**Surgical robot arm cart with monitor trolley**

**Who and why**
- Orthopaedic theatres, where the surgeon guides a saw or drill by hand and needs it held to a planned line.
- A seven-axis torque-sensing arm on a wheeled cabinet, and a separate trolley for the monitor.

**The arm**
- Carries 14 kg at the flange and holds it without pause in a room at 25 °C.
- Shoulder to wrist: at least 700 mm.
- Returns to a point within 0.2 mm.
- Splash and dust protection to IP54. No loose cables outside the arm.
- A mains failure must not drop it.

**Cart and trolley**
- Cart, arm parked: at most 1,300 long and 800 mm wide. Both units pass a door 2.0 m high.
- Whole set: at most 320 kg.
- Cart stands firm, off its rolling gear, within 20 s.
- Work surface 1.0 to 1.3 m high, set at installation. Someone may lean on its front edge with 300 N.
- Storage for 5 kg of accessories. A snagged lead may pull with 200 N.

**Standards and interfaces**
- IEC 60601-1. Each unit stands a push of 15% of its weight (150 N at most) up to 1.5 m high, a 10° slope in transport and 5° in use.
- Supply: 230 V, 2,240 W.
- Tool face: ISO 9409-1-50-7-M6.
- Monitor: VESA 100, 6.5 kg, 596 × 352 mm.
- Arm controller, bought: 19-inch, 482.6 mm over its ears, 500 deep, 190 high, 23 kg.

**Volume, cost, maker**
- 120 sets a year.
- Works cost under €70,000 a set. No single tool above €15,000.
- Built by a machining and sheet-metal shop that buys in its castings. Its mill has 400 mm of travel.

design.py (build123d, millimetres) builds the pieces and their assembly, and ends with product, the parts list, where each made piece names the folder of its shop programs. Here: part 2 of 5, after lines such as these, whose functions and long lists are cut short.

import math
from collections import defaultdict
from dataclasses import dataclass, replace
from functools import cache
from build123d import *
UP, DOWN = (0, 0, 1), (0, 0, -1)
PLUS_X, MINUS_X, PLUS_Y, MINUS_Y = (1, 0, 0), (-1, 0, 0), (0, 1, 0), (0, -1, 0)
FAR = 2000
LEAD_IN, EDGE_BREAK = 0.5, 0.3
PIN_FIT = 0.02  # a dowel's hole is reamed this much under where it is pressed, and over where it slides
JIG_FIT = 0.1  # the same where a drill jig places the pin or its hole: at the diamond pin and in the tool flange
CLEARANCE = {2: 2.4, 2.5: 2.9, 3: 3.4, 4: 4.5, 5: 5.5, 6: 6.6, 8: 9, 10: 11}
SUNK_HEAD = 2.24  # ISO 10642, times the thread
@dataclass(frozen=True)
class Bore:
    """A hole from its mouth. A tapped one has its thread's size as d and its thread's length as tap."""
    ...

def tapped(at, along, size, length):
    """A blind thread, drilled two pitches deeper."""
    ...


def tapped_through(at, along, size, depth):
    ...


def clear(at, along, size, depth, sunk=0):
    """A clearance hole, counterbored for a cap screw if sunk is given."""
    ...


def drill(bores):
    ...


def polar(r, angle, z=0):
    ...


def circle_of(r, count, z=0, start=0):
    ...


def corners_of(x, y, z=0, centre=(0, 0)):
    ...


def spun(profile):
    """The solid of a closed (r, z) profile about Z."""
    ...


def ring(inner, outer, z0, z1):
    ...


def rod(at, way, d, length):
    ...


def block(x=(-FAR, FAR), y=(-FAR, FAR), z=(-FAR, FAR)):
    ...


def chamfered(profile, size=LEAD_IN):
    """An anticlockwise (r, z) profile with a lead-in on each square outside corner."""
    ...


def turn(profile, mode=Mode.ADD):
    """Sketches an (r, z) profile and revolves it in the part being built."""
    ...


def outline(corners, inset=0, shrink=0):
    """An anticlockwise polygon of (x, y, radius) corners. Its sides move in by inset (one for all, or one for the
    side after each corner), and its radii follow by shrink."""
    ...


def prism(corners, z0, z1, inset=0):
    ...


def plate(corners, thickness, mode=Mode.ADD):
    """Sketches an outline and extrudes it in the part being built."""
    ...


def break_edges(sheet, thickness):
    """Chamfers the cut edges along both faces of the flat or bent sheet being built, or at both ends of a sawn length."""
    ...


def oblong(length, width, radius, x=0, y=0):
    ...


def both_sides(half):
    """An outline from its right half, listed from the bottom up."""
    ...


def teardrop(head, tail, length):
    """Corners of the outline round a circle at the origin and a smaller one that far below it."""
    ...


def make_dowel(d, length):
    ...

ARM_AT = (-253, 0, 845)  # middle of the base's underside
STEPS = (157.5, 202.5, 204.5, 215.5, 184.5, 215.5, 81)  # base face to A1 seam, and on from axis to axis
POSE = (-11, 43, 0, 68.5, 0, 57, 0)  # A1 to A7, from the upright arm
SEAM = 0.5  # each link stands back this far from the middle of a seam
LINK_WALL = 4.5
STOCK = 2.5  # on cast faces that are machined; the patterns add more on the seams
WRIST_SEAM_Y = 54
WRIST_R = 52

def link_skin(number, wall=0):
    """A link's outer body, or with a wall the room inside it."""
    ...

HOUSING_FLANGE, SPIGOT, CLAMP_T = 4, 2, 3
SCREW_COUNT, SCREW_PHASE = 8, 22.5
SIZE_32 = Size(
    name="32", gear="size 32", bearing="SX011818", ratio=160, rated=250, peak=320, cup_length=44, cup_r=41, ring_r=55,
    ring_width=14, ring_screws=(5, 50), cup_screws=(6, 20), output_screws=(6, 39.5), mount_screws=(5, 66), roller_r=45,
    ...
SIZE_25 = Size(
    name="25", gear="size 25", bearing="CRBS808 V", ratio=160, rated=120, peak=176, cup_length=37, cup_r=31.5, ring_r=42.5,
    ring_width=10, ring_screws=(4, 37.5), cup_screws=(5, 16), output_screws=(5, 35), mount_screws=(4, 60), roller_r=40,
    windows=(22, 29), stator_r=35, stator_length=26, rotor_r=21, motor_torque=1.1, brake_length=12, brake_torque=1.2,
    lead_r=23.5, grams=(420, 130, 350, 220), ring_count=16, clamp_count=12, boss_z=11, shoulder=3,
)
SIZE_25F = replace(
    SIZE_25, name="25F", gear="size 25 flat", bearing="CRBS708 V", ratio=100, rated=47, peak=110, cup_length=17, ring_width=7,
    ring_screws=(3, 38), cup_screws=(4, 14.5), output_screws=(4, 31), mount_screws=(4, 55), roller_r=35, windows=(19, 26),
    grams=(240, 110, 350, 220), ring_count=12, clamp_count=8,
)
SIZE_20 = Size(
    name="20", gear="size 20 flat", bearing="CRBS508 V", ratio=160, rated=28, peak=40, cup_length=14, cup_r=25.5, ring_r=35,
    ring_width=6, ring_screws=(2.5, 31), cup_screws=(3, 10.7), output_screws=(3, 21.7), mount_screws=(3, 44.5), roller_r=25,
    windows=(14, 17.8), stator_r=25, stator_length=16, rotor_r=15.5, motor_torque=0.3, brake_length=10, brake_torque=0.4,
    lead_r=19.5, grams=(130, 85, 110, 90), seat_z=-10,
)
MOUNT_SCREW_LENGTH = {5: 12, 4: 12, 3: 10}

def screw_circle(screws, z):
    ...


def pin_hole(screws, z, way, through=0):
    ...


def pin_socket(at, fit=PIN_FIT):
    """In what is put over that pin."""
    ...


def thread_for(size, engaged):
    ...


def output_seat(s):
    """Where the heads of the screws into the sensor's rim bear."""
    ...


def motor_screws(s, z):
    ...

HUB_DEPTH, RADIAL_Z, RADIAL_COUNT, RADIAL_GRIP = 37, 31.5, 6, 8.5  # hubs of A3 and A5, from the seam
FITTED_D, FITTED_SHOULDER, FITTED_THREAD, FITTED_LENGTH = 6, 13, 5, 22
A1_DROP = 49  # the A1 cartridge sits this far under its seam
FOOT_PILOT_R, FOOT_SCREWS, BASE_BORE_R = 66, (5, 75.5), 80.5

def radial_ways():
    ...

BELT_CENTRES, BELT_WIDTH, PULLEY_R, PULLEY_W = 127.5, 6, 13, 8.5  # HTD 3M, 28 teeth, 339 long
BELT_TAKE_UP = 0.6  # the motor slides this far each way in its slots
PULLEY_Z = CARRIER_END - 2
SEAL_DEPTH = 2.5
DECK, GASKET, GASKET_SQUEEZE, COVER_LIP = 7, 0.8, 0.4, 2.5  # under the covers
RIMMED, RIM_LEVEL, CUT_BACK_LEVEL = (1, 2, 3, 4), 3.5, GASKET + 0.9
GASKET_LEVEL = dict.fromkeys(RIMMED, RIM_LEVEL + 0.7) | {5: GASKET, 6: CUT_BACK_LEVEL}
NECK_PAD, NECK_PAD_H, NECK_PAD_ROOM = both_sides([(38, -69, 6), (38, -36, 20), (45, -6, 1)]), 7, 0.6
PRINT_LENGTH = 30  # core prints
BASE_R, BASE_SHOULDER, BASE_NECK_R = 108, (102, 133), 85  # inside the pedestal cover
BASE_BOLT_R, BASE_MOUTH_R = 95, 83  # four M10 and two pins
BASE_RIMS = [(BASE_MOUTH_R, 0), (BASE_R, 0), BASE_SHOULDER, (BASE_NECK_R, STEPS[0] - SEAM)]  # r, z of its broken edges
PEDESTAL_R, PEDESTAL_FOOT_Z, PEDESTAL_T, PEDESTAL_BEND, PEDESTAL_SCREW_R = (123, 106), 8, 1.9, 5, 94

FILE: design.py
@dataclass(frozen=True)
class End:
    """A machined end of a casting. Its z runs from the seam into the link. floors: (radius, depth) from the rim
    inward; the last runs through. A ring of metal backs it to the depth plug."""

    place: Location
    skin_r: float
    floors: tuple
    plug: float
    bores: tuple
    face: float = SEAM
    run_out: float = 1.5  # of the faced circle, beyond the skin
    back_face: tuple = ()  # radius and depth of a seat for screw heads behind the ring
    seal_r: float = 0  # of a step in the mouth, for the seam's seal
    lead_ins: tuple = ()  # the radii whose edges are chamfered

    steps = property(lambda end: ((end.seal_r, SEAL_DEPTH), *end.floors) if end.seal_r else end.floors)

    def cutter(self):
        profile, depth = [(0, -6), (self.skin_r + self.run_out, -6), (self.skin_r + self.run_out, self.face)], self.face
        for r, floor in self.steps:
            edge = [(r + LEAD_IN, depth), (r, depth + LEAD_IN)] if r in self.lead_ins else [(r, depth)]
            profile, depth = [*profile, *edge, (r, floor)], floor
        if self.back_face:
            r, seat = self.back_face
            profile[-1:] = [(profile[-1][0], seat), (r, seat), (r, depth)]
        return self.place * spun(profile + [(0, depth)])

    def core_print(self):
        profile, depth = [(0, -PRINT_LENGTH)], -PRINT_LENGTH
        shelf = min(floor for _, floor in self.floors) - STOCK
        for r, floor in ([(self.floors[0][0], shelf)] if len(self.floors) > 1 else []) + [self.floors[-1]]:
            profile, depth = profile + [(r - STOCK, depth), (r - STOCK, floor)], floor
        return self.place * spun(profile + [(0, depth)])

    def backing(self):
        return self.place * rod((0, 0, -8), UP, 2 * self.skin_r + 5, self.plug + 8)

    def placed_bores(self):
        return [moved(b, self.place) for b in self.bores]


def point_in(place, at):
    return tuple((place * Pos(at)).position)


def way_in(place, way):
    return tuple((place * Pos(way)).position - place.position)


def moved(bore, place):
    return replace(bore, at=point_in(place, bore.at), along=way_in(place, bore.along))


def seat_bores(s, depth):
    size = s.mount_screws[0]
    screws = [
        tapped(at, UP, size, thread_for(size, MOUNT_SCREW_LENGTH[size] - HOUSING_FLANGE))
        for at in screw_circle(s.mount_screws, depth)
    ]
    return screws + [pin_hole(s.mount_screws, depth, UP)]


def seat_end(place, skin_r, s, pad=0):
    """Takes a cartridge by its pilot and flange, and the seam's seal. Its bore runs on through a pad behind it."""
    bores = seat_bores(s, -s.seat_z)
    plug = math.ceil(bores[0].depth + 2.5 - s.seat_z)
    floors = ((s.pocket_r, -s.seat_z), (s.body_r, plug + 1 + pad))
    return End(place, skin_r, floors, plug, tuple(bores), seal_r=s.seal_r, lead_ins=(s.seal_r, s.body_r))


def web_end(place, skin_r, s):
    """Is screwed to a torque sensor; its nose clamps the bearing's inner ring."""
    seat, floor = output_seat(s), s.front_z
    floors = ((s.clamp_r + 1, s.free_z), (s.roller_r + 3.5, s.nose_z), (s.pilot_r, floor), (s.rim_r - 3, seat + 2.5))
    bores = [clear(at, UP, s.output_screws[0], seat - floor) for at in screw_circle(s.output_screws, floor)]
    bores.append(pin_hole(s.output_screws, floor, UP, seat + 1.6 - floor))
    return End(place, skin_r, floors, seat + 1.5, tuple(bores), back_face=(s.roller_r + 0.5, seat), lead_ins=(s.clamp_r + 1,))


def hub_end(place, skin_r, s):
    """Slides over an output hub and is held by radial screws."""
    mouth = skin_r + 15
    depth = mouth - s.body_r - 1
    recess = dict(counterbore=(13.5, depth - RADIAL_GRIP), countersink=round(FITTED_THREAD * SUNK_HEAD, 1), reamed=True)
    bores = [Bore(polar(mouth, angle, RADIAL_Z), way, FITTED_D, depth + 1, **recess) for angle, way in radial_ways()]
    floors = ((s.body_r + 1, HUB_DEPTH), (s.body_r - 2, HUB_DEPTH + 6))
    return End(place, skin_r, floors, HUB_DEPTH + 5, tuple(bores), lead_ins=(s.body_r + 1,))


def neck_place(number):
    return Pos(0, 0, -STEPS[number])


CROSS = Rot(-90, 0, 0)  # z along +Y
FLIP = Rot(0, 180, 0)
MOTOR_6_Y = WRIST_SEAM_Y - SIZE_20.joint_z - PULLEY_Z - SPIGOT - 1  # both pulleys lie in one plane
MOTOR_6 = Pos(0, MOTOR_6_Y, -BELT_CENTRES) * CROSS
BASE_SEAT, BASE_SEAL_R = A1_DROP - SIZE_32.seat_z, BASE_BORE_R + 2.5
BASE_PINS, BASE_PIN, BASE_PIN_SUNK = circle_of(BASE_BOLT_R, 2, 0, 90), (6, 20), 12
BASE_BOLTS = circle_of(BASE_BOLT_R, 4, 0, 45)
PEDESTAL_SCREWS = circle_of(PEDESTAL_SCREW_R, 3, BASE_SHOULDER[1], 60)
BASE_FOOT_BORES = (
    *[tapped(at, UP, 10, thread_for(10, 16)) for at in BASE_BOLTS],
    *[Bore(at, UP, BASE_PIN[0] + fit, 12, blind=True, reamed=True) for at, fit in zip(BASE_PINS, (JIG_FIT, PIN_FIT))],
)
BASE_FLOORS = ((BASE_BORE_R, BASE_SEAT), (SIZE_32.body_r, BASE_SEAT + 15))
# A driver reaches the screws of link 1 through these, from below.
DRIVER_BORES = [Bore(at, UP, 9, 15) for at in circle_of(FOOT_SCREWS[1], SCREW_COUNT, BASE_SEAT, -POSE[0])]
LINK_FOOT_BORES = (
    *[tapped(at, UP, 5, thread_for(5, 9.5)) for at in circle_of(FOOT_SCREWS[1], SCREW_COUNT, SEAM)],
    pin_socket(polar(FOOT_SCREWS[1], SCREW_PHASE + 180, SEAM)),
)
ENDS = {
    0: (
        End(Location(), BASE_R, ((BASE_MOUTH_R, 26),), 25, BASE_FOOT_BORES, face=0),
        End(
            Pos(0, 0, STEPS[0]) * FLIP, BASE_NECK_R, BASE_FLOORS, BASE_SEAT + 14, (*seat_bores(SIZE_32, BASE_SEAT), *DRIVER_BORES),
            seal_r=BASE_SEAL_R, lead_ins=(BASE_SEAL_R,)
        ),
    ),
    1: (
        End(neck_place(1), 85, ((FOOT_PILOT_R, 18),), 17, LINK_FOOT_BORES, lead_ins=(FOOT_PILOT_R,)),
        seat_end(CROSS, 75, SIZE_32),
    ),
    2: (web_end(CROSS, 75, SIZE_32), seat_end(neck_place(2), 68, SIZE_25)),
    3: (hub_end(neck_place(3), 68, SIZE_25), seat_end(CROSS, 68, SIZE_25)),
    4: (web_end(CROSS, 68, SIZE_25), seat_end(neck_place(4), 63, SIZE_25F)),
    5: (hub_end(neck_place(5), 63, SIZE_25F), seat_end(Pos(0, WRIST_SEAM_Y, 0) * CROSS, WRIST_R, SIZE_20, NECK_PAD_H)),
    6: (
        replace(web_end(Pos(0, WRIST_SEAM_Y, 0) * CROSS * FLIP, WRIST_R, SIZE_20), run_out=26),
        seat_end(Pos(0, 0, STEPS[6]) * FLIP, WRIST_R, SIZE_20)
    ),
}


@dataclass(frozen=True)
class Hatch:
    """Where a cover is cut from a link's skin. It is sketched in x and z at the level y.
    A screw's third size is the height of the pad that it goes into."""

    y: float
    opening: list
    screws: list

    side = property(lambda h: math.copysign(1, h.y))

    def slab(self, low, high, inset=0):
        """The opening from low to high over the deck."""
        return Plane.XZ * prism(self.opening, *sorted(-self.y - self.side * v for v in (low, high)), inset)

    def beyond(self, low, high=200):
        return block(y=(self.y + self.side * low, self.y + self.side * high))

    def screw_points(self, height):
        return [(x, self.y + self.side * (height + sum(pad)), z) for x, z, *pad in self.screws]


HATCHES = {  # service covers over the drive boards
    1: Hatch(93, teardrop(45, 24, 71), [(50.5, 0), (-50.5, 0), (0, -104)]),
    2: Hatch(86, teardrop(47, 26, 66), [(53, 0), (-53, 0), (0, -101)]),
    3: Hatch(78, teardrop(42, 24, 68), [(48, 0), (-48, 0), (0, -101)]),
    4: Hatch(78, teardrop(42, 24, 56), [(48, 0), (-48, 0), (0, -89)]),
    5: Hatch(
        MOTOR_6_Y - HOUSING_FLANGE,
        both_sides([(43, -170, 42), (43, -104, 30), (24, -78, 12), (24, -48, 12), (43, -22, 30), (43, 43, 42)]),
        [(32, -63, NECK_PAD_H), (-32, -63, NECK_PAD_H), (0, 47.5), (0, -175)]
    ),
    6: Hatch(-55, oblong(54, 64, 26), [(0, 38), (0, -38)]),
}
COVER_SEAT = 4  # the cover screws' heads, over the deck
HARNESS_HOLE, HARNESS_HOLE_D = (0, -78), 13  # through the deck of link 5, inside the belt's loop
MOTOR_6_END = End(
    Pos(0, HATCHES[5].y, -BELT_CENTRES) * CROSS * FLIP, SIZE_20.ring_r + 6, ((SIZE_20.stator_r + 5.6 + BELT_TAKE_UP, DECK + 3),),
    DECK + 2,
    tuple(tapped(at, UP, 2.5, thread_for(2.5, 4)) for at in motor_screws(SIZE_20, 0)), face=0,
)


def link_ends(number):
    return (*ENDS[number], MOTOR_6_END) if number == 5 else ENDS[number]


def link_bores(number):
    bores = [b for end in link_ends(number) for b in end.placed_bores()]
    if number == 0:
        return bores + [tapped(at, DOWN, 3, thread_for(3, 6.5)) for at in PEDESTAL_SCREWS]
    hatch = HATCHES[number]
    bores += [tapped(at, (0, -hatch.side, 0), 2.5, thread_for(2.5, 4)) for at in hatch.screw_points(0)]
    return bores + [Bore((HARNESS_HOLE[0], hatch.y, HARNESS_HOLE[1]), MINUS_Y, HARNESS_HOLE_D, DECK + 3)] * (number == 5)


@cache
def link_core(number):
    """The room that the sand core leaves, with its prints."""
    hatch = HATCHES[number]
    with BuildPart() as core:
        add(link_skin(number, LINK_WALL))
        add(hatch.beyond(-DECK), mode=Mode.SUBTRACT)
        for end in link_ends(number):
            add(end.backing(), mode=Mode.SUBTRACT)
        if number == 6:  # a full wall behind its faced flank
            add(block(y=(WRIST_SEAM_Y - SEAM - LINK_WALL, FAR)), mode=Mode.SUBTRACT)
        add([end.core_print() for end in link_ends(number)])
        if number != 5:
            add(hatch.slab(-DECK - 3, 60))
    return core.part


def neck_pad(low, high, room=0):
    return replace(HATCHES[5], opening=NECK_PAD).slab(low, high, -room)


@cache
def make_link(number):
    with BuildPart() as link:
        add(link_skin(number))
        add(HATCHES[number].beyond(0), mode=Mode.SUBTRACT)
        if number == 5:
            add(neck_pad(0, NECK_PAD_H))
        add(link_core(number), mode=Mode.SUBTRACT)
        for end in link_ends(number):
            add(end.cutter(), mode=Mode.SUBTRACT)
        drill(link_bores(number))
    return link.part


def skin_outline(number, level):
    """The skin's outline at that level over the deck, laid on the cover's underside."""
    return (link_skin(number) & HATCHES[number].beyond(level)).faces().filter_by(GeomType.PLANE)[0].moved(
        Pos(0, (GASKET - level) * HATCHES[number].side, 0)
    )


def make_link_cover(number):
    hatch = HATCHES[number]
    with BuildPart() as cover:
        add(link_skin(number))
        add(hatch.beyond(GASKET), mode=Mode.INTERSECT)
        if number == 6:
            extrude(skin_outline(number, CUT_BACK_LEVEL), 40, dir=MINUS_Y, mode=Mode.INTERSECT)
        if number in RIMMED:
            extrude(skin_outline(number, GASKET), GASKET, dir=MINUS_Y)
            extrude(skin_outline(number, RIM_LEVEL), GASKET, dir=MINUS_Y, mode=Mode.SUBTRACT)
        if number == 5:
            add(link_skin(number, 2.5) & hatch.slab(0, 60), mode=Mode.SUBTRACT)
            add(neck_pad(0, NECK_PAD_H + GASKET, NECK_PAD_ROOM), mode=Mode.SUBTRACT)
        else:
            add(hatch.slab(-COVER_LIP, GASKET + 1, 1.2))
            add(link_skin(number, 2.5) & hatch.slab(-COVER_LIP - 1, 60, 3.2), mode=Mode.SUBTRACT)
        add([rod(at, (0, hatch.side, 0), 5, GASKET + 0.5) for at in hatch.screw_points(0)])  # seat on the deck
        drill(clear(at, (0, -hatch.side, 0), 2.5, 30, 30 - COVER_SEAT) for at in hatch.screw_points(30))
    return cover.part


def make_cover_gasket(number):
    hatch = HATCHES[number]
    with BuildPart() as gasket:
        extrude(skin_outline(number, GASKET_LEVEL[number]), GASKET + GASKET_SQUEEZE, dir=(0, -hatch.side, 0))
        add(hatch.slab(-5, 5), mode=Mode.SUBTRACT)
        if number == 5:
            add(neck_pad(-5, 5, NECK_PAD_ROOM), mode=Mode.SUBTRACT)
        drill(Bore(at, (0, -hatch.side, 0), 5.2, 4) for at in hatch.screw_points(2))
    return gasket.part


def base_profile(stock=0):
    r, z = BASE_SHOULDER
    return [
        (0, -stock), (BASE_R, -stock), (BASE_R, 20), (r, z + stock), (BASE_NECK_R + stock, z + 2.5 * stock),
        (BASE_NECK_R + stock, STEPS[0] + stock), (0, STEPS[0] + stock)
    ]


def base_core():
    foot, top = ENDS[0]
    roof = STEPS[0] - top.plug
    with BuildPart() as core:
        turn(
            [
                (0, foot.plug), (BASE_R - 9, foot.plug), (BASE_R - 5.5, foot.plug + 6), (BASE_R - 9, roof - 6),
                (BASE_R - 15, roof), (0, roof)
            ]
        )
        add([end.core_print() for end in ENDS[0]])
    return core.part


def make_arm_base():
    with BuildPart() as base:
        turn(base_profile())
        add(base_core(), mode=Mode.SUBTRACT)
        add([end.cutter() for end in ENDS[0]], mode=Mode.SUBTRACT)
        rims = base.edges().filter_by(GeomType.CIRCLE)
        chamfer([rim for rim in rims if (round(rim.radius), round(rim.arc_center.Z)) in BASE_RIMS], EDGE_BREAK)
        drill(link_bores(0))
    return base.part


def pedestal_line(inset):
    """The pedestal cover's section from its neck to its foot."""
    top = BASE_SHOULDER[1] + PEDESTAL_T
    corners = [
        (0, PEDESTAL_FOOT_Z, 0), (PEDESTAL_R[0], PEDESTAL_FOOT_Z, 0), (PEDESTAL_R[1] + 2, top, PEDESTAL_BEND + PEDESTAL_T),
        (0, top, 0)
    ]
    return outline(corners, [0, inset, inset, 0], inset)


def pedestal_bores():
    return [
        Bore((x, y, z + PEDESTAL_T), DOWN, CLEARANCE[3], PEDESTAL_T, countersink=3 * SUNK_HEAD) for x, y, z in PEDESTAL_SCREWS
    ]


def make_pedestal_cover():
    with BuildPart() as cover:
        with BuildSketch(Plane.XZ):
            add(Face(pedestal_line(0)))
            add(Face(pedestal_line(PEDESTAL_T)), mode=Mode.SUBTRACT)
        revolve(axis=Axis.Z)
        Cylinder(BASE_NECK_R + 0.5, FAR, mode=Mode.SUBTRACT)
        drill(pedestal_bores())
    return cover.part


# ============================================================ the cabinet's shells

SHELL = 3  # wall after forming
GAP = 1  # between shells
BAND_Y = 288  # half width of the front, top and rear shells
SIDE_Y = 330  # half width over the side panels
SIDE_VIEW = Plane.XZ  # sketches in x and z; its normal points to the near side
# Outlines are anticlockwise corners with their radii.
BODY = [
    (-487, 850, 58), (-512, 520, 1900), (-508, 143, 72), (458, 138, 30), (560, 208, 22), (484, 712, 45), (350, 803, 45),
    (-190, 886, 500)
]
SIDE_ROLL = [54, 54, 72, 62, 55, 70, 105, 105]  # how far in from each side of BODY the flat of the side begins
FRONT_CROWN = 16
FRONT_ENDS = (-412, 157)  # x where the front shell meets the top shell, z of its lower edge
TOP_END_X, REAR_TOP_Z = 372, 783.5  # the seam between top and rear
BUMPER_Z = (146, 213)
PANEL = [(-298, 226, 78), (150, 212, 3000), (700, 213, 0), (700, 869, 0), (-298, 714, 55)]
CORNER_SEAM = [(352, 100, 0), (800, 100, 0), (800, 950, 0), (40, 950, 0), (304, 688, 60)]
SCOOP = [(-176, 240, 40), (380, 240, 50), (380, 703, 50), (-162, 615, 52)]
SCOOP_DEPTH, SCOOP_TILT = 22.3, (3.3, 3.3)
GRILLE_AT, GRILLE_R, GRILLE_HOLE, GRILLE_PITCH = (232, 315), 54, 6.35, 8.4  # holes of the router's cutter
DIMPLE_AT, DIMPLE_LEAN = (6, 396, -305, 21.5), 57  # on the top roll of each side: side of BODY, along it, y, inset
DIMPLE, DIMPLE_DEPTH = (150, 40), 4
WELL = oblong(560, 390, 90, x=-124)  # plan of the hollow round the pedestal
WELL_FLOOR = 850
# The front's keyhole recess is sketched on a plane that leans back with the front.
KEYHOLE_PLANE = Plane(origin=(-531, 0, 540), x_dir=MINUS_Y, z_dir=(-1, 0, 0.035))
KEYHOLE = both_sides([(32, -226, 31), (32, 140, 70), (48, 178, 50), (48, 262, 47)])
KEYHOLE_DEPTH, KEYHOLE_RIM = 30, 7  # its walls slope for the forming tool
KICK = both_sides([(250, 100, 45), (172, 252, 30)])
KICK_X = -498


def mound(corners, profile, wall):
    """A loft through (grow, height, slope of the face) rows round an outline, moved in by wall."""
    sections = []
    for grow, height, slope in profile:
        inset = wall * math.sin(math.radians(slope)) - grow
        sections.append(Pos(0, 0, height - wall * math.cos(math.radians(slope))) * outline(corners, inset, inset))
    return Solid.make_loft(sections)


def rolled_edge(radius, slope, depth, grow=0):
    """Rows for mound: a flat top at 0 rolls off by radius to a slope, and runs on down to depth."""
    arc = radius * math.radians(slope - 6)
    run = max(depth - radius * (1 - math.cos(math.radians(slope))), 0) / math.sin(math.radians(slope))
    count = min(max(round(4 * (arc + run) / arc), 5), 16)
    rows = []
    for s in ((arc + run) * k / count for k in range(count + 1)):
        angle, past = math.radians(6) + min(s, arc) / radius, max(s - arc, 0)
        drop = radius * (math.cos(math.radians(6)) - math.cos(angle)) + past * math.sin(angle)
        rows.append((grow + radius * math.sin(angle) + past * math.cos(angle), -drop, math.degrees(angle)))
    return rows


def ogee(radius, slope, depth, grow):
    """Rows that roll off as in rolled_edge, and roll back to flat at that depth."""
    half = rolled_edge(radius, slope, depth / 2, grow)
    middle, level, _ = half[-1]
    return half + [(2 * middle - out, 2 * level - height, angle) for out, height, angle in half[-2::-1]]


def dent(corners, profile, wall):
    """A mound upside down, to press a recess whose floor lies at 0."""
    return mound(corners, [(grow, -height, 180 - slope) for grow, height, slope in profile], -wall)


@cache
def side_skin(wall=0):
    """The near side's pillow: each edge rolls off on an arc from the flat to the band."""
    rise, sections = SIDE_Y - BAND_Y, []
    shares = [0.08 + 0.14 * k for k in range(8)]
    for share in shares:
        depth, insets = rise * share**2, []
        for roll in SIDE_ROLL:
            radius = (roll**2 + rise**2) / (2 * rise) - wall
            insets.append(roll - math.sqrt(radius**2 - (radius - depth) ** 2))
        sections.append(
            SIDE_VIEW.offset(
                SIDE_Y - wall - depth + rise * shares[0] ** 2
            ) * outline(BODY, insets, 10 * (1 - share) + wall * share)
        )
    return Solid.make_loft(sections)


@cache
def panel_skin(wall=0):
    """The pillow with the scoop, which is deepest at its upper front corner and runs out to the rear and below."""
    x, z, _ = SCOOP[3]
    floor = SIDE_VIEW.location * Pos(x, z, SIDE_Y - SCOOP_DEPTH) * Rot(-SCOOP_TILT[0], -SCOOP_TILT[1], 0) * Pos(-x, -z)
    return side_skin(wall).cut(floor * dent(SCOOP, rolled_edge(18, 42, 30, -29), wall))


@cache
def dimpled_skin(wall=0):
    """The pillow with the oval dimple in its upper roll."""
    length, radius = DIMPLE
    with BuildPart() as egg:
        with BuildSketch():
            Ellipse(length + wall, radius + wall)
            split(bisect_by=Plane.XZ)
        revolve(axis=Axis.X)
    return side_skin(wall).cut(on_body(*DIMPLE_AT) * Rot(DIMPLE_LEAN, 0, 0) * Pos(0, 0, radius - DIMPLE_DEPTH) * egg.part)


@cache
def band_skin(wall=0):
    return SIDE_VIEW * prism(BODY, -BAND_Y - 20, BAND_Y + 20, wall)


@cache
def front_skin(wall=0):
    sections = []
    for y in (-BAND_Y - 20, 0, BAND_Y + 20):
        crown = FRONT_CROWN * (1 - (y / BAND_Y) ** 2)
        sections.append(SIDE_VIEW.offset(y) * outline(BODY, [wall - crown] * 2 + [wall] * 6, wall))
    rim = KEYHOLE_PLANE.offset(KEYHOLE_RIM) * mound(KEYHOLE, rolled_edge(12, 60, 44, 9), wall)
    recess = KEYHOLE_PLANE.offset(-KEYHOLE_DEPTH) * dent(KEYHOLE, ogee(10, 66, KEYHOLE_DEPTH + KEYHOLE_RIM + 0.5, -18), wall)
    kick = Plane(origin=(KICK_X, 0, 0), x_dir=MINUS_Y, z_dir=MINUS_X).location * Pos(0, 240) * Rot(14, 0, 0) * Pos(0, -240)
    body, kick = Solid.make_loft(sections), kick * dent(KICK, rolled_edge(14, 36, 50, -32), wall)
    front = (body.fuse(rim).cut(kick) & block(z=(FRONT_ENDS[1] - 4 - 1.8 * wall, FAR))).solid()
    front = front.fillet(
        7 + wall, [edge for edge in new_edges(body, rim, combined=front) if edge.center().Z > 280 and abs(edge.center().Y) < 100]
    )
    front = front.fillet(
        7 - wall, [edge for edge in new_edges(body, kick, combined=front) if FRONT_ENDS[1] < edge.center().Z < 280]
    )
    return front.cut(recess)


@cache
def top_skin(wall=0):
    return band_skin(wall).cut(Pos(0, 0, WELL_FLOOR) * dent(WELL, rolled_edge(40, 19, 40, -26), wall))


def on_body(side, along, y=0, inset=0):
    """A place on the side of BODY that follows that corner; z points outward, y as in the product."""
    a, b = (Vector(x, 0, z) for x, z, _ in (BODY[side], BODY[(side + 1) % len(BODY)]))
    way = (b - a).normalized()
    out = Vector(way.Z, 0, -way.X)
    crown = FRONT_CROWN * (1 - (y / BAND_Y) ** 2) if side < 2 else 0
    return Plane(origin=a + way * along + out * (crown - inset) + Vector(0, y, 0), x_dir=-way, z_dir=out).location


def on_front(along, y):
    return on_body(0, along, y) * Rot(-math.degrees(math.atan(2 * FRONT_CROWN * y / BAND_Y**2)), 0, 0)


# Place, barrel, bezel
FRONT_FITTINGS = {"Power button": (on_front(100, -212), 22, 38), "Foot switch socket": (on_front(97, -252), 12, 17)}
BAR_Z, BAR_D, BAR_HEAD = (340, 762), 14.287, (25, 44)
BAR_CLIP_Z, BAR_EYE, BAR_POST_SCREWS = 730, (30, 22), (-7, 7)
HOOK_AT, HOOK_Y, HOOK_FINGER = (-474, 728), 338, (44, 22, 6.35)
HANDLE_BAR, HANDLE_BEND, HANDLE_REACH, HANDLE_Y = (9.53, 44), 80, 262, SIDE_Y + 2
HANDLE_AT = Pos(268, 0, 728) * Rot(0, -18, 0)
HANDLE_BOLTS = (30, 76)
PANEL_AT = on_body(4, 335)  # the connector panel
PANEL_SIZE, PANEL_T, PANEL_EARTH = (220, 220), 1.9, (70, 0)
PANEL_SCREWS = corners_of(PANEL_SIZE[0] / 2 - 9, PANEL_SIZE[1] / 2 - 9)
PANEL_FITTINGS = {  # place, barrel, bezel
    "Stop button": (Pos(-70, 0), 22, 30), "Circuit breaker": (Pos(10, 50), 22, 30), "Mains inlet": (Pos(70, 50), 24, 32),
    "Trolley socket": (Pos(70, -50), 24, 32), "Network socket": (Pos(10, -50), 24, 32),
}
DECK_STOP_AT, STOP_GUARD, STOP_GUARD_FLOOR = on_body(6, 275, -168), (36, 24, 20), 2  # foot radius, bore radius, height
STOP_SIZE = PANEL_FITTINGS["Stop button"][1:]


def handle_points(y):
    return [point_in(HANDLE_AT, (along, y, 0)) for along in HANDLE_BOLTS]


def side_prism(corners, inset=0):
    return SIDE_VIEW * prism(corners, BAND_Y - 10, SIDE_Y + 10, inset)


def side_holes(points, d, depth=32, side=-1):
    return [Bore((x, side * (SIDE_Y + 1), z), (0, -side, 0), d, depth) for x, z in points]


def grille_bores():
    rings = range(int((GRILLE_R - GRILLE_HOLE / 2) // GRILLE_PITCH) + 1)
    return side_holes(
        [(GRILLE_AT[0] + x, GRILLE_AT[1] + z) for k in rings for x, z, _ in circle_of(k * GRILLE_PITCH, max(6 * k, 1))],
        GRILLE_HOLE, SHELL + 2
    )


def hook_bores():
    return side_holes([HOOK_AT], POSTS["Hook post"][0] + 2)


def corner_panel_bores(side=-1):
    return side_holes([(x, z) for x, _, z in handle_points(0)], POSTS["Handle post"][0] + 2, side=side)


@cache
def side_wall(skin):
    return skin().cut(skin(SHELL)).cut(block(y=(-BAND_Y - GAP / 2, 0)))


def other_side(part):
    with BuildPart() as mirrored:
        add(part)
        mirror(about=Plane.XZ, mode=Mode.REPLACE)
    return mirrored.part


def make_side_shell(near):
    with BuildPart() as shell:
        add(side_wall(dimpled_skin))
        add(side_prism(PANEL, -GAP), mode=Mode.SUBTRACT)
        if near:
            drill(hook_bores())
    return shell.part if near else other_side(shell.part)


@cache
def make_side_panel(near):
    if not near:
        return other_side(make_side_panel(True))
    with BuildPart() as panel:
        add(side_wall(panel_skin))
        add(side_prism(PANEL), mode=Mode.INTERSECT)
        add(side_prism(CORNER_SEAM, -GAP), mode=Mode.SUBTRACT)
        drill(grille_bores())
    return panel.part


def make_corner_panel(near):
    with BuildPart() as panel:
        add(side_wall(side_skin))
        add(side_prism(PANEL), mode=Mode.INTERSECT)
        add(side_prism(CORNER_SEAM), mode=Mode.INTERSECT)
        drill(corner_panel_bores())
    return panel.part if near else other_side(panel.part)


def keyhole_floor(z):
    """The place on the recess's floor at that height; z points outward, y up."""
    return KEYHOLE_PLANE.location * Pos(0, z - KEYHOLE_PLANE.origin.Z, -KEYHOLE_DEPTH)


def front_bores():
    spots = [(place, barrel + 1) for place, barrel, _ in FRONT_FITTINGS.values()] + [(keyhole_floor(BAR_CLIP_Z), 5)]
    spots += [(keyhole_floor(BAR_Z[0] + up), 5) for up in BAR_POST_SCREWS]
    return [Bore(tuple(place.position - Vector(3, 0, 0)), PLUS_X, d, SHELL + 6) for place, d in spots]


DECK_HOLE_R = BASE_R + 3
DECK_SLOPE = math.degrees(math.atan2(BODY[7][1] - BODY[6][1], BODY[6][0] - BODY[7][0]))
DECK_HOLE_AT = Pos(ARM_AT[0], 0, WELL_FLOOR) * Rot(0, DECK_SLOPE, 0)
BAND = (-BAND_Y + GAP / 2, BAND_Y - GAP / 2)


def make_front_shell():
    with BuildPart() as shell:
        add(front_skin() & block(x=(-FAR, FRONT_ENDS[0] - GAP), y=BAND, z=(FRONT_ENDS[1], FAR)))
        add(front_skin(SHELL), mode=Mode.SUBTRACT)
        drill(front_bores())
    return shell.part


def deck_bores():
    return [moved(Bore((0, 0, 0), DOWN, STOP_SIZE[0] + 1, SHELL + 1), DECK_STOP_AT)]

def make_top_shell():
    with BuildPart() as shell:
        add(top_skin() & block(x=(FRONT_ENDS[0], TOP_END_X), y=BAND, z=(500, FAR)))
        add(top_skin(SHELL), mode=Mode.SUBTRACT)
        with Locations(DECK_HOLE_AT):
            Cylinder(DECK_HOLE_R, 100, mode=Mode.SUBTRACT)
        drill(deck_bores())
    return shell.part


def make_stop_guard():
    """A collar that keeps drapes and elbows off the deck's stop button; the mushroom stands proud of it."""
    (foot, bore, height), hole = STOP_GUARD, STOP_SIZE[0] / 2 + 0.3
    with BuildPart() as guard:
        with BuildSketch(Plane.XZ):
            corners = [
                (hole, 0, 0), (foot, 0, 0), (bore + 5, height, 2), (bore, height, 2), (bore, STOP_GUARD_FLOOR, 3),
                (hole, STOP_GUARD_FLOOR, 0)
            ]
            add(Face(outline(corners)))
        revolve(axis=Axis.Z)
        add(block((0, FAR), (-4, 4), (STOP_GUARD_FLOOR, FAR)), mode=Mode.SUBTRACT)  # drains down the deck
    return guard.part


# Inner and outer radius of the foam rings
FOAM_T, FOAM_RINGS = 9, {
    "Pedestal gasket": (BASE_R - 3, BASE_R + 10),  # stands on the deck and grips the arm's base at any height
    "Fan gasket": (GRILLE_R + 2, GRILLE_R + 14),  # squeezed to 6.3; leads all of a fan's air to its grille
}
# Gutters under the deck's cross seams lead spills out beyond the side carriers
GUTTER = [(-17, 0), (-17, -3), (-8, -9), (4, -9), (7.5, 2.2), (5.5, 2.2), (2, -6.5), (-4, -6.5), (-5, 0)]
GUTTERS = {"Top shell": on_body(5, 132.5, inset=SHELL), "Front shell": on_body(7, 226.5, inset=SHELL)}


def make_foam_ring(name):
    inner, outer = FOAM_RINGS[name]
    with BuildPart() as gasket:
        with BuildSketch():
            Circle(outer)
            Circle(inner, mode=Mode.SUBTRACT)
        extrude(amount=FOAM_T)
    return gasket.part


def make_gutter_seal():
    """Its foot sticks to one shell, and its lip presses on the next."""
    with BuildPart() as seal:
        with BuildSketch(Plane.XZ):
            Polygon(*GUTTER, align=None)
        extrude(amount=BAND[1], both=True)
    return seal.part


def rear_bores():
    holes = [(at, 5.5) for at in PANEL_SCREWS] + [
        (tuple(place.position), barrel + 1) for place, barrel, _ in PANEL_FITTINGS.values()
    ]
    holes.append(((*PANEL_EARTH, 0), 20))
    return [moved(Bore(at, DOWN, d, SHELL + 1), PANEL_AT) for at, d in holes]


def make_rear_shell():
    with BuildPart() as shell:
        add(band_skin() & block(x=(0, FAR), y=BAND, z=(BUMPER_Z[1] + GAP, REAR_TOP_Z)))
        add(band_skin(SHELL), mode=Mode.SUBTRACT)
        drill(rear_bores())
    return shell.part


def make_bumper():
    with BuildPart() as shell:
        add(band_skin() & block(x=(400, FAR), y=BAND, z=BUMPER_Z))
        add(band_skin(SHELL), mode=Mode.SUBTRACT)
    return shell.part


# ---- fittings outside the shells

BAR_SEAT = 9  # from the pivot to the end of the tube
BAR_STAND = 27  # from the recess's floor to the bar's axis


def bar_post_profile():
    top = BAR_STAND - BAR_EYE[1] / 2
    return chamfered([(0, 0), (11, 0), (11, top), (0, top)])


def bar_post_bores():
    return [
        tapped_through((0, 0, 0), UP, 6, BAR_STAND - BAR_EYE[1] / 2), *[tapped((0, y, 0), UP, 4, 10) for y in BAR_POST_SCREWS]
    ]


def make_bar_post():
    with BuildPart() as post:
        turn(bar_post_profile())
        drill(bar_post_bores())
    return post.part


def bar_eye_profile():
    r, half = BAR_EYE[0] / 2, BAR_EYE[1] / 2
    return chamfered([(3.3, -half), (r, -half), (r, half), (3.3, half)])


def bar_eye_bores():
    return [Bore((0, BAR_EYE[0] / 2, 0), MINUS_Y, 14.5, BAR_EYE[0] / 2 - BAR_SEAT, blind=True)]


def make_bar_eye():
    with BuildPart() as eye:
        turn(bar_eye_profile())
        drill(bar_eye_bores())
    return eye.part


BAR_LENGTH, BAR_WALL = BAR_Z[1] - BAR_Z[0] - BAR_SEAT - 24, 1.5


def make_tracker_bar():
    with BuildPart() as bar:
        turn([(BAR_D / 2 - BAR_WALL, 0), (BAR_D / 2, 0), (BAR_D / 2, BAR_LENGTH), (BAR_D / 2 - BAR_WALL, BAR_LENGTH)])
    return bar.part


def bar_head_profile():
    r, length = BAR_HEAD[0] / 2, BAR_HEAD[1]
    return chamfered([(7.2, -20), (r, -20), (r, length - 20), (5, length - 20), (5, 0), (7.2, 0)], 1)


def make_bar_head():
    with BuildPart() as head:
        turn(bar_head_profile())
    return head.part


TAPPING, TAPPING_PILOT = (4.2, 16), 3.2


def make_bar_clip():
    """Encloses the bar's head; once the bar is lifted, its tube passes out through the mouth."""
    r = BAR_HEAD[0] / 2
    with BuildPart() as clip:
        with BuildSketch(Plane.XZ):
            Rectangle(20, BAR_STAND - 8, align=(Align.CENTER, Align.MIN))
            with Locations((0, BAR_STAND)):
                Circle(r + 4)
                Circle(r + 0.4, mode=Mode.SUBTRACT)
            with Locations((0, BAR_STAND)):
                Rectangle(BAR_D + 1.7, 20, align=(Align.CENTER, Align.MIN), mode=Mode.SUBTRACT)
        extrude(amount=9, both=True)
        drill([Bore((0, 0, 0), UP, TAPPING_PILOT, BAR_STAND)])
    return clip.part


def drape_hook_bores():
    return [Bore((0, 0, HOOK_FINGER[2]), DOWN, CLEARANCE[5], HOOK_FINGER[2], countersink=5 * SUNK_HEAD)]


def make_drape_hook(drilled=True):
    length, width, t = HOOK_FINGER
    with BuildPart() as hook:
        plate(oblong(width, length, width / 2 - 1, y=(width - length) / 2), t)
        if drilled:
            drill(drape_hook_bores())
    return hook.part


def handle_bores():
    t = HANDLE_BAR[0]
    return [
        Bore((along, side * (HANDLE_Y + t), 0), (0, -side, 0), CLEARANCE[8], t, countersink=8 * SUNK_HEAD)
        for side in (-1, 1)
        for along in HANDLE_BOLTS
    ]


def make_push_handle():
    t, height = HANDLE_BAR
    loop = [
        (-200, -HANDLE_Y, 0), (HANDLE_REACH, -HANDLE_Y, HANDLE_BEND), (HANDLE_REACH, HANDLE_Y, HANDLE_BEND), (-200, HANDLE_Y, 0)
    ]
    with BuildPart() as handle:
        add(prism(loop, -height, height, -t))
        add(prism(loop, -height, height), mode=Mode.SUBTRACT)
        with BuildSketch(Plane.XZ):
            SlotOverall(2 * HANDLE_REACH, height, align=(Align.MIN, Align.CENTER))
        extrude(amount=FAR, both=True, mode=Mode.INTERSECT)
        break_edges(handle, t)
        drill(handle_bores())
    return handle.part


# ============================================================ the cabinet's frame and electrics

WHEEL_R, CASTER_H, CASTER_TRAIL = 62.5, 150, 25
CASTERS = corners_of(400, 261, CASTER_H, (CASTER_TRAIL, 0))
FLOOR_T = 15.88
FLOOR_Z = CASTER_H + FLOOR_T
FLOOR_X, FLOOR_Y = (-455, 450), 284
TUBE, TUBE_T, TUBE_CORNER = 38.1, 2, 4
POST_X, FRAME_Y, FRAME_TOP = (-380, 300), 280, 680
POST_Y = FRAME_Y - TUBE / 2
SHELF_Z, SHELF_T = 440, 2.66
COLUMN = corners_of(ARM_AT[0] - POST_X[0], 110, FRAME_TOP, ARM_AT[:2])
ARM_PLATE_T, ARM_PLATE_HOLE = 19.05, 150
TUBE_LENGTHS = {
    "Frame post": FRAME_TOP - FLOOR_Z, "Side rail": POST_X[1] - POST_X[0] - TUBE, "Cross rail": 2 * POST_Y - TUBE,
    "Column post": ARM_AT[2] - ARM_PLATE_T - FRAME_TOP, "Shell rail": 2 * FRAME_Y,
}
SHELL_RAILS = [(4, 205), (4, 478), (6, 100), (6, 225)]  # side of BODY and place along it; they back the rear and top shells
BUMPER_RAIL, BUMPER_RAIL_AT = (34.925, 2), (535.5, 222)  # a round tube close inside the nose takes a bump into the frame
LIFTS = [(-230, -235), (-230, 235), (410, 0)]
LIFT_RAM, LIFT_CASE, LIFT_HEIGHT, LIFT_STROKE = 76, 88, 248, 160
LIFT_FLANGE, LIFT_SCREWS = (140, 10), (58, 26)  # the flange bears under the floor plate
FOOT_Z = 146  # the raised soles; each stops when its casters are just unloaded, and has 14 more for a hollow in the floor
# name: centre, size, kilograms, what it is; the heavy transformer lies forward, where the feet stand wide
ELECTRICS = {
    "Isolation transformer": ((-240, 0), (240, 200, 160), 21, "medical isolation transformer 230 V 2.5 kVA with thermal fuse"),
    "Backup supply": ((125, 0), (400, 190, 200), 22, "uninterruptible power supply 230 V 3000 VA 2700 W with remote-off input"),
    "Low-voltage supply": ((-35, 190), (215, 115, 50), 1.2, "medical power supply 230 V to 24 V 20 A"),
    "Foot driver": ((185, 150), (120, 80, 40), 0.4, "three-channel lift motor driver 24 V 15 A"),
    "Foot contactor": ((185, 225), (90, 50, 70), 0.3, "two-channel safety contactor 24 V 25 A with forced contacts"),
    "Network switch": ((190, -150), (120, 60, 30), 0.3, "five-port Ethernet switch 24 V"),
    "Navigation computer": ((-30, -185), (220, 150, 60), 1.6, "fanless medical computer 24 V 60 W with video link transmitter"),
}
FLOOR_WINDOWS = [oblong(190, 140, 20, -240), oblong(250, 140, 20, 75), oblong(170, 70, 20, -35, 190), oblong(170, 90, 20, -30, -185)]
INLET, INLET_X, FILTER_RIM, FILTER_T = (50, 320), -412, 14, 6  # for the cooling air
CONTROLLER, RACK_EARS, RACK_T = (500, 445, 190), 482.6, 7.94  # 19-inch rack, IEC 60297
RACK_X = POST_X[1] + TUBE / 2
RACK_FACE = RACK_X + RACK_T + 3
RACK_HOLES = [(side * 232.5, SHELF_Z + SHELF_T + CONTROLLER[2] / 2 + up) for side in (-1, 1) for up in (-50.8, 50.8)]
CARRIER_T, FAN, FAN_SCREW, CLINCH_HOLE = 2.66, (120, 38), 52.5, 5.4
CARRIER_Y = FRAME_Y + CARRIER_T
POSTS = {  # diameter, length, thread
    "Handle post": (22, HANDLE_Y - CARRIER_Y, 8), "Hook post": (16, HOOK_Y - CARRIER_Y, 5), "Cleat post": (22, 108, 6),
}
# Doublers inside the carriers take the posts' moments into the frame.
DOUBLER_T, CAP_TOP, FRAME_FRONT = 9.53, FRAME_TOP + CARRIER_T, POST_X[0] - TUBE / 2
HANDLE_PLATE = [(270, CAP_TOP, 0), (335, CAP_TOP, 0), (362, 730, 10), (362, 768, 6), (270, 768, 6)]
HOOK_PLATE = [(-425, 630, 6), (FRAME_FRONT, 630, 0), (FRAME_FRONT, 744, 4), (-482, 744, 4), (-482, 712, 6)]
CARRIER_WINDOWS = [
    oblong(310, 190, 30, -65, 300), oblong(600, 140, 30, -40, 525), oblong(120, 240, 30, 400, 460), oblong(350, 50, 20, 25, 725),
    oblong(330, 50, 20, -170, 800)
]
STUD_LENGTH, GROMMET_HOLE = SIDE_Y - SHELL - CARRIER_Y, 10
STUDS = {
    "side shell": [(-425, 260), (-425, 700), (-200, 752), (-330, 232)],
    "side panel": [(-284, 330), (-250, 620), (120, 255), (240, 688)],
    "corner panel": [(400, 260), (460, 300), (375, 620)],
}
BLOCK = (30, 24, 36)  # along the shell, across the cabinet, inward
BLOCK_SCREW = 26
BLOCKS = {
    "Front shell": [(0, 200), (1, 200)], "Top shell": [(6, 150), (6, 400), (7, 165)], "Rear shell": [(4, 70), (4, 440)],
    "Bumper": [(3, 34), (3, 72)]
}


def make_frame_tube(length):
    with BuildPart() as tube:
        with BuildSketch():
            RectangleRounded(TUBE, TUBE, TUBE_CORNER)
            RectangleRounded(TUBE - 2 * TUBE_T, TUBE - 2 * TUBE_T, TUBE_CORNER - TUBE_T, mode=Mode.SUBTRACT)
        extrude(amount=length)
        drill(vent_bores(length))
    return tube.part


def make_bumper_rail():
    d, wall = BUMPER_RAIL
    with BuildPart() as tube:
        with BuildSketch():
            Circle(d / 2)
            Circle(d / 2 - wall, mode=Mode.SUBTRACT)
        extrude(amount=2 * FRAME_Y)
    return tube.part


def vent_bores(length):
    return [Bore((TUBE / 2, 0, length / 2), MINUS_X, 5, TUBE_T + 1)]


def unit_screws(name):
    _, (length, width, _), _, _ = ELECTRICS[name]
    return corners_of(length / 2 + 8, width / 2 - 12) if length > 200 else [(side * (length / 2 + 8), 0, 0) for side in (-1, 1)]


def lift_place(centre):
    return Pos(*centre, CASTER_H) * Rot(0, 0, 0 if centre[1] else 90)


def lift_screws(centre, z):
    return [(*point_in(lift_place(centre), at)[:2], z) for at in corners_of(*LIFT_SCREWS)]


def floor_plate_bores():
    """The units' threads lie open on the underside, where their mouths are countersunk."""
    units = [(x + centre[0], y + centre[1]) for name, (centre, *_) in ELECTRICS.items() for x, y, _ in unit_screws(name)]
    return [
        *[tapped_through((x, y, FLOOR_T), DOWN, 16, FLOOR_T) for x, y, _ in CASTERS],
        *[clear(at, DOWN, 8, FLOOR_T) for centre in LIFTS for at in lift_screws(centre, FLOOR_T)],
        *[replace(tapped_through((x, y, 0), UP, 5, FLOOR_T), countersink=5 + 2 * EDGE_BREAK) for x, y in units + [EARTH_AT]],
    ]


EARTH_AT = (400, 150)


def floor_outline():
    """With a notch for each lift."""
    (front, rear), half = FLOOR_X, LIFT_CASE / 2 + 2
    _, (x, y), (last, _) = LIFTS
    near = [
        (front, -FLOOR_Y, 20), (x - half, -FLOOR_Y, 4), (x - half, half - y, 12), (x + half, half - y, 12),
        (x + half, -FLOOR_Y, 4), (rear, -FLOOR_Y, 20), (rear, -half, 4), (last - half, -half, 12)
    ]
    return near + [(x, -y, r) for x, y, r in near[::-1]]


def cut_plate(corners, cutouts, holes, thickness, inset=0):
    """Sketches a flat blank with its cut-outs and (x, y, d) holes, and extrudes it in the part being built."""
    with BuildSketch() as blank:
        add(Face(outline(corners, inset), [outline(cutout) for cutout in cutouts]))
        for x, y, d in holes:
            with Locations((x, y)):
                Circle(d / 2, mode=Mode.SUBTRACT)
    extrude(blank.sketch, thickness, dir=UP)


def make_floor_plate(machined=True):
    with BuildPart() as floor:
        cut_plate(floor_outline(), [*FLOOR_WINDOWS, oblong(*INLET, 12, INLET_X)], [], FLOOR_T)
        if machined:
            break_edges(floor, FLOOR_T)
            drill(floor_plate_bores())
    return floor.part


def arm_plate_bores():
    return [
        Bore((x, y, ARM_PLATE_T), DOWN, BASE_PIN[0] - PIN_FIT, BASE_PIN_SUNK + 1, blind=True, reamed=True) for x, y, _ in BASE_PINS
    ] + [clear((x, y, ARM_PLATE_T), DOWN, 10, ARM_PLATE_T) for x, y, _ in BASE_BOLTS]


def make_arm_plate(drilled=True):
    with BuildPart() as top:
        cut_plate(oblong(304, 270, 10), [], [(0, 0, ARM_PLATE_HOLE)], ARM_PLATE_T)
        if drilled:
            drill(arm_plate_bores())
    return top.part


def make_shelf():
    with BuildPart() as shelf:
        cut_plate(oblong(450, 2 * POST_Y, 6), [oblong(150, 340, 20, x) for x in (-100, 100)], [], SHELF_T)
    return shelf.part


def make_post_cap():
    with BuildPart() as cap:
        plate(oblong(TUBE - 2, TUBE - 2, TUBE_CORNER - 1), CARRIER_T)
    return cap.part


def handle_plate_bores():
    return [clear((x, z, DOUBLER_T), DOWN, 8, DOUBLER_T) for x, _, z in handle_points(0)]


def make_handle_plate(drilled=True):
    with BuildPart() as doubler:
        plate(HANDLE_PLATE, DOUBLER_T)
        if drilled:
            drill(handle_plate_bores())
    return doubler.part


def hook_plate_bores():
    return [clear((*HOOK_AT, DOUBLER_T), DOWN, 5, DOUBLER_T)]


def make_hook_plate(drilled=True):
    with BuildPart() as doubler:
        cut_plate(HOOK_PLATE, [], [(*STUDS["side shell"][1], GROMMET_HOLE + 6)], DOUBLER_T)
        if drilled:
            drill(hook_plate_bores())
    return doubler.part


def rack_strip_bores():
    return [tapped_through((-12, up, RACK_T), DOWN, 6, RACK_T) for up in (-50.8, 50.8)]


def make_rack_strip(drilled=True):
    with BuildPart() as strip:
        cut_plate(oblong(41, CONTROLLER[2], 3), [], [], RACK_T)
        if drilled:
            drill(rack_strip_bores())
    return strip.part


def block_place(side, along, y_side):
    return on_body(side, along, y_side * (FRAME_Y - BLOCK[1] / 2), SHELL + 0.05) * Rot(0, 0, 0 if y_side > 0 else 180)


def make_side_carrier():
    screws = [point_in(block_place(*spot, 1), (0, 0, -BLOCK_SCREW)) for spots in BLOCKS.values() for spot in spots]
    holes = [(x, z, 5.5) for x, _, z in screws] + [(x, z, GROMMET_HOLE) for spots in STUDS.values() for x, z in spots]
    holes += [(*HOOK_AT, 5.5)] + [(x, z, 9) for x, _, z in handle_points(0)] + [
        (x, z, CLINCH_HOLE) for x, z, _ in fan_screws()
    ] + [(*GRILLE_AT, FAN[0] - 6)]
    with BuildPart() as carrier:
        cut_plate(BODY, CARRIER_WINDOWS, holes, CARRIER_T, [14, 14, 28, 14, 14, 14, 14, 14])
    return carrier.part


def fan_screws():
    return corners_of(FAN_SCREW, FAN_SCREW, 0, GRILLE_AT)[:2]


def make_shell_block(front, depth=BLOCK[2]):
    """Bonded inside a shell; those of the front follow its crown."""
    length, width, _ = BLOCK
    drop = width / 2 * 2 * FRONT_CROWN * (FRAME_Y - width / 2) / BAND_Y**2 if front else 0
    with BuildPart() as part:
        with BuildSketch(Plane.YZ):
            Polygon((-width / 2, -depth), (width / 2, -depth), (width / 2, -drop), (-width / 2, drop), align=None)
        extrude(amount=length / 2, both=True)
        drill([Bore((0, width / 2, BLOCK[2] - BLOCK_SCREW - depth), MINUS_Y, TAPPING_PILOT, width)])
    return part.part


def ball_stud_profile(necked=True):
    shoulder = STUD_LENGTH - 1.5
    neck = [(2.6, shoulder), (2.6, shoulder + 5.7), (3.6, shoulder + 7.2)] if necked else [(3.6, shoulder)]
    return [
        (0, 0.05), (10.2, 0.05), (10.5, 0.35), (10.5, 4), (7, 7), (7, shoulder), *neck, (3.6, shoulder + 8.5), (2, shoulder + 11),
        (0, shoulder + 11)
    ]


def make_ball_stud():
    with BuildPart() as stud:
        turn(ball_stud_profile())
    return stud.part


def make_grommet(bore, groove, t):
    with BuildPart() as grommet:
        turn(
            [
                (bore, -1.5), (groove + 2, -1.5), (groove + 2, 0), (groove, 0), (groove, t), (groove + 1, t), (groove, t + 1.5),
                (bore, t + 1.5)
            ]
        )
    return grommet.part


def post_profile(name):
    d, length, _ = POSTS[name]
    return chamfered([(0, 0), (d / 2, 0), (d / 2, length), (0, length)])


def post_bores(name):
    _, length, thread = POSTS[name]
    return [tapped((0, 0, 0), UP, thread, 2 * thread + 2), tapped((0, 0, length), DOWN, thread, 2 * thread + 2)]


def make_post(name):
    with BuildPart() as post:
        turn(post_profile(name))
        drill(post_bores(name))
    return post.part


def make_connector_panel():
    holes = [(x, y, 4.5) for x, y, _ in PANEL_SCREWS] + [
        (place.position.X, place.position.Y, barrel + 0.4) for place, barrel, _ in PANEL_FITTINGS.values()
    ]
    with BuildPart() as panel:
        cut_plate(oblong(*PANEL_SIZE, 8), [], [*holes, (*PANEL_EARTH, CLEARANCE[5])], PANEL_T)
    return panel.part


# ---- bought units of the cabinet


def make_tapping_screw(d, length):
    r = d / 2
    with BuildPart() as screw:
        turn([(0, -length), (r, 3 - length), (r, 0), (4, 0), (4, 1.8), (2.8, 3), (0, 3)])
    return screw.part


def make_nut(bore, across, height):
    with BuildPart() as nut:
        with BuildSketch():
            RegularPolygon(across / 2, 6, major_radius=False)
            Circle(bore / 2, mode=Mode.SUBTRACT)
        extrude(amount=height)
    return nut.part


def make_washer(bore, d, t):
    with BuildPart() as washer:
        add(ring(bore / 2, d / 2, 0, t))
    return washer.part


def make_clinch_nut():
    with BuildPart() as nut:
        turn([(2, -0.9), (CLINCH_HOLE / 2, -0.9), (CLINCH_HOLE / 2, 0), (3.95, 0), (3.95, 2), (2, 2)])
    return nut.part


def make_set_screw(size, length):
    with BuildPart() as screw:
        turn(chamfered([(0, -length), (size / 2, -length), (size / 2, 0), (0, 0)]))
        with BuildSketch():
            RegularPolygon(size / 4, 6, major_radius=False)
        extrude(amount=-size / 2, mode=Mode.SUBTRACT)
    return screw.part


def make_diamond_pin():
    """Relieved toward the round pin, so that it only sets the arm's angle."""
    d, length = BASE_PIN
    with BuildPart() as pin:
        add(make_dowel(d, length))
        with BuildSketch(Plane.XY.offset(BASE_PIN_SUNK)):
            Circle(d)
            Polygon((0.7 * d, 0), (0, 0.4 * d), (-0.7 * d, 0), (0, -0.4 * d), align=None, mode=Mode.SUBTRACT)
        extrude(amount=length, mode=Mode.SUBTRACT)
    return pin.part


def make_wing_knob():
    with BuildPart() as knob:
        turn([(0, -30), (3, -30), (3, 0), (9, 0), (7, 26), (0, 26)])
        add(Plane.YZ * prism(both_sides([(8, 14, 4), (35, 22, 4), (35, 38, 5)]), -5, 5))
    return knob.part


FITTING_DEPTH = 30


def make_panel_fitting(barrel, bezel, face):
    """A button or socket on a threaded barrel; face: how far its middle stands out, or the height of a mushroom."""
    r, rim = barrel / 2, bezel / 2
    middle = [(r - 2, 12), (20, 12), (20, face - 5), (14, face), (0, face)] if face > 12 else [(r - 2, face), (0, face)]
    with BuildPart() as fitting:
        turn([(0, -FITTING_DEPTH), (r, -FITTING_DEPTH), (r, 0), (rim, 0), (rim, 3), (rim - 2, 5), (r - 2, 5), *middle])
    return fitting.part


def make_electric_unit(name):
    length, width, height = ELECTRICS[name][1]
    with BuildPart() as unit:
        plate(oblong(length, width, 8), height)
        plate(oblong(length + 32, width - 4, 4), 3)
        drill(clear(at, UP, 5, 3) for at in unit_screws(name))
    return unit.part


def make_controller():
    length, width, height = CONTROLLER
    with BuildPart() as case:
        add(block((3 - length, 0), (-width / 2, width / 2), (0, height)))
        add(block((0, 3), (-RACK_EARS / 2, RACK_EARS / 2), (0, height)))
        add([block((1, 4), (-190, -20), (z, z + 8)) for z in range(30, 160, 18)], mode=Mode.SUBTRACT)
        drill(Bore((0, y, z - SHELF_Z - SHELF_T), PLUS_X, 7.5, 3) for y, z in RACK_HOLES)
    return case.part


def fan_bores():
    return [clear(at, UP, 4, FAN[1]) for at in corners_of(FAN_SCREW, FAN_SCREW)]


def make_fan():
    size, depth = FAN
    with BuildPart() as fan:
        cut_plate(oblong(size, size, 6), [], [(0, 0, size - 6)], depth)
        add(rod((0, 0, 0), UP, 44, depth))
        with PolarLocations(39, 7):
            Box(40, 3, depth, align=(Align.CENTER, Align.CENTER, Align.MIN))
        drill(fan_bores())
    return fan.part


def make_dust_filter():
    (width, length), count = INLET, 8
    panes = [oblong(width, length / count - 3, 2, y=(k + 0.5) * length / count - length / 2) for k in range(count)]
    with BuildPart() as frame:
        cut_plate(oblong(width + 2 * FILTER_RIM, length + 2 * FILTER_RIM, 8), panes, [], FILTER_T)
    return frame.part


LIFT_BORES = [tapped_through(at, DOWN, 8, LIFT_FLANGE[1]) for at in corners_of(*LIFT_SCREWS)]


def make_lift_housing():
    length, flange = LIFT_FLANGE
    with BuildPart() as housing:
        plate(oblong(LIFT_CASE, LIFT_CASE, 12), LIFT_HEIGHT)
        add(prism(oblong(length, LIFT_CASE, 8), -flange, 0))
        add(prism(oblong(LIFT_RAM + 0.2, LIFT_RAM + 0.2, 6), -flange, LIFT_HEIGHT - 10), mode=Mode.SUBTRACT)
        add(
            prism(oblong(LIFT_RAM + 6.2, LIFT_RAM + 6.2, 9), LIFT_HEIGHT - 30 - LIFT_STROKE, LIFT_HEIGHT - 10), mode=Mode.SUBTRACT
        )
        drill(LIFT_BORES)
    return housing.part


def make_lift_ram():
    sole = FOOT_Z - CASTER_H
    with BuildPart() as ram:
        add(prism(oblong(LIFT_RAM, LIFT_RAM, 6), sole + 24, LIFT_HEIGHT - 10))
        add(prism(oblong(LIFT_RAM + 6, LIFT_RAM + 6, 9), LIFT_HEIGHT - 30, LIFT_HEIGHT - 10))
        turn(
            [
                (0, sole), (18, sole), (18, sole + 8), (10, sole + 10), (10, sole + 18), (24, sole + 18), (24, sole + 24),
                (0, sole + 24)
            ]
        )
    return ram.part


# A caster hangs under its origin; its wheels trail toward -X.
CASTER_CORE, TYRE_W, AXLE_R, STEM_LENGTH = 13, 22, 6, {16: 16, 12: 18}


def make_caster_stem(thread):
    with BuildPart() as stem:
        turn(
            [
                (0, -40), (8, -40), (8, -6), (18, -6), (18, 0), (thread / 2, 0), (thread / 2, STEM_LENGTH[thread]),
                (0, STEM_LENGTH[thread])
            ]
        )
    return stem.part


def make_caster_body():
    hub = (-CASTER_TRAIL, WHEEL_R - CASTER_H)
    with BuildPart() as body:
        with BuildSketch(Plane.XZ), Locations(hub):
            Circle(WHEEL_R - 4)
            Circle(AXLE_R + 0.05, mode=Mode.SUBTRACT)
        extrude(amount=CASTER_CORE - 0.3, both=True)
        turn([(0, -45), (12, -45), (12, -24), (21, -22), (21, -6.05), (0, -6.05)])
        # Brake pedal
        add(Plane.XZ * prism([(-92, -31, 2), (-62, -24, 6), (-15, -22, 0), (-15, -14, 0), (-64, -16, 8), (-94, -25, 2)], -17, 17))
        add(rod((0, 0, 0), DOWN, 16.1, 40.1), mode=Mode.SUBTRACT)
    return body.part


def make_caster_wheels():
    outer = CASTER_CORE + TYRE_W
    half = [
        (AXLE_R, CASTER_CORE, 0), (WHEEL_R, CASTER_CORE, 4), (WHEEL_R, outer, 8), (WHEEL_R - 14, outer, 0),
        (WHEEL_R - 14, outer - 3, 0), (0, outer - 3, 0)
    ]
    with BuildPart() as wheels:
        with BuildSketch(Plane.XZ):
            add(Face(outline([(r, -z, k) for r, z, k in half[::-1]] + half)))
        revolve(axis=Axis.Z)
    return wheels.part


def make_hub_cap():
    r, z = WHEEL_R - 14, CASTER_CORE + TYRE_W
    with BuildPart() as cap:
        with BuildSketch(Plane.XZ):
            with BuildLine():
                Polyline((0, z + 4), (0, z - 3), (r, z - 3), (r, z))
                TangentArc((0, z + 4), (r, z), tangent=(1, 0))
            make_face()
        revolve(axis=Axis.Z)
    return cap.part


# ============================================================ the monitor trolley

# Its origin is on the floor under the column, and it faces -Y.
TROLLEY_AT = Pos(-1170, 973, 0) * Rot(0, 0, -34.5)
TROLLEY_TRACK = 550  # against tipping, each stem stands at the outer corner of its leg's tip, not in the middle
TROLLEY_FRONT, TROLLEY_REAR = -345, 215  # the caster rows lie evenly about the centre of mass
TROLLEY_CASTERS = [(side * TROLLEY_TRACK / 2, y, CASTER_H) for y in (TROLLEY_FRONT, TROLLEY_REAR) for side in (-1, 1)]
TROLLEY_SWIVEL = (125, 130, 120, 150)
STAR_ARCH, STAR_WAIST, STAR_BACK = (0, 40, 130), (122, -30, 90), (0, 200, 600)  # the bays between the legs: x, y, radius
FRONT_TIP = [(241, TROLLEY_FRONT - 42), (308, TROLLEY_FRONT - 8)]
REAR_TIP = [(308, TROLLEY_REAR + 4), (265, TROLLEY_REAR + 36)]
TIP_R, TIP_SOLID = 30, 40  # each leg ends solid round its caster's stem
STAR_HEIGHT, STAR_WALL, STAR_PAD, STAR_RIM_Z = 58, 6, 2, 2  # hollow underside
COLUMN_Z = CASTER_H + STAR_HEIGHT + STAR_PAD
COLUMN_SECTION, COLUMN_WALL, COLUMN_TOP = (104, 70, 10), 4, 1000
COLUMN_PORTS, PORT_D = corners_of(42, 25), 5  # screw ports of the extrusion
BACK_SCREWS, CLEAT_SCREWS = (-15, 15), (-25, 25)
SLEEVE_SECTION, SLEEVE_Z = (118, 84, 16), (545, 1470)
SLEEVE_PLAY = 1  # at the front and sides; the backs are screwed together
SLEEVE_FRONT = -SLEEVE_SECTION[1] / 2 + 2  # the floor of its channel
SLEEVE_SCREWS = [(x, z) for x in BACK_SCREWS for z in (600, 900)]
SLEEVE_HEIGHTS = (0, 40, 80)
BALLAST, BALLAST_SCREWS = (69.85, 76.2, 92), (-20, 20)
MONITOR, MONITOR_Z = (596, 40, 352), 1386
TRAY, TRAY_Z, TRAY_T = (450, 300, 56), 1002, 1.52
TRAY_Y = SLEEVE_FRONT - 28 - TRAY[1] / 2
WORKTOP, WORKTOP_H = (500, 316), 40
BIN, BIN_Z = (420, 200, 98), 696
BRACKET_T, BRACKET_BEND = 6.35, 11
# name: width, reach, drop, level of its top
BRACKETS = {"Tray bracket": (140, 320, 75, TRAY_Z), "Bin bracket": (76, 160, 66, BIN_Z)}
BRACKET_LIPS = {"Tray bracket": 40}  # turned down at the front
# Thickness, bend, and length of the screws into the sleeve; the tray's takes the lean
BRACKET_STOCK = {"Tray bracket": (8, 12, 14), "Bin bracket": (BRACKET_T, BRACKET_BEND, 12)}
CHANNEL = 78
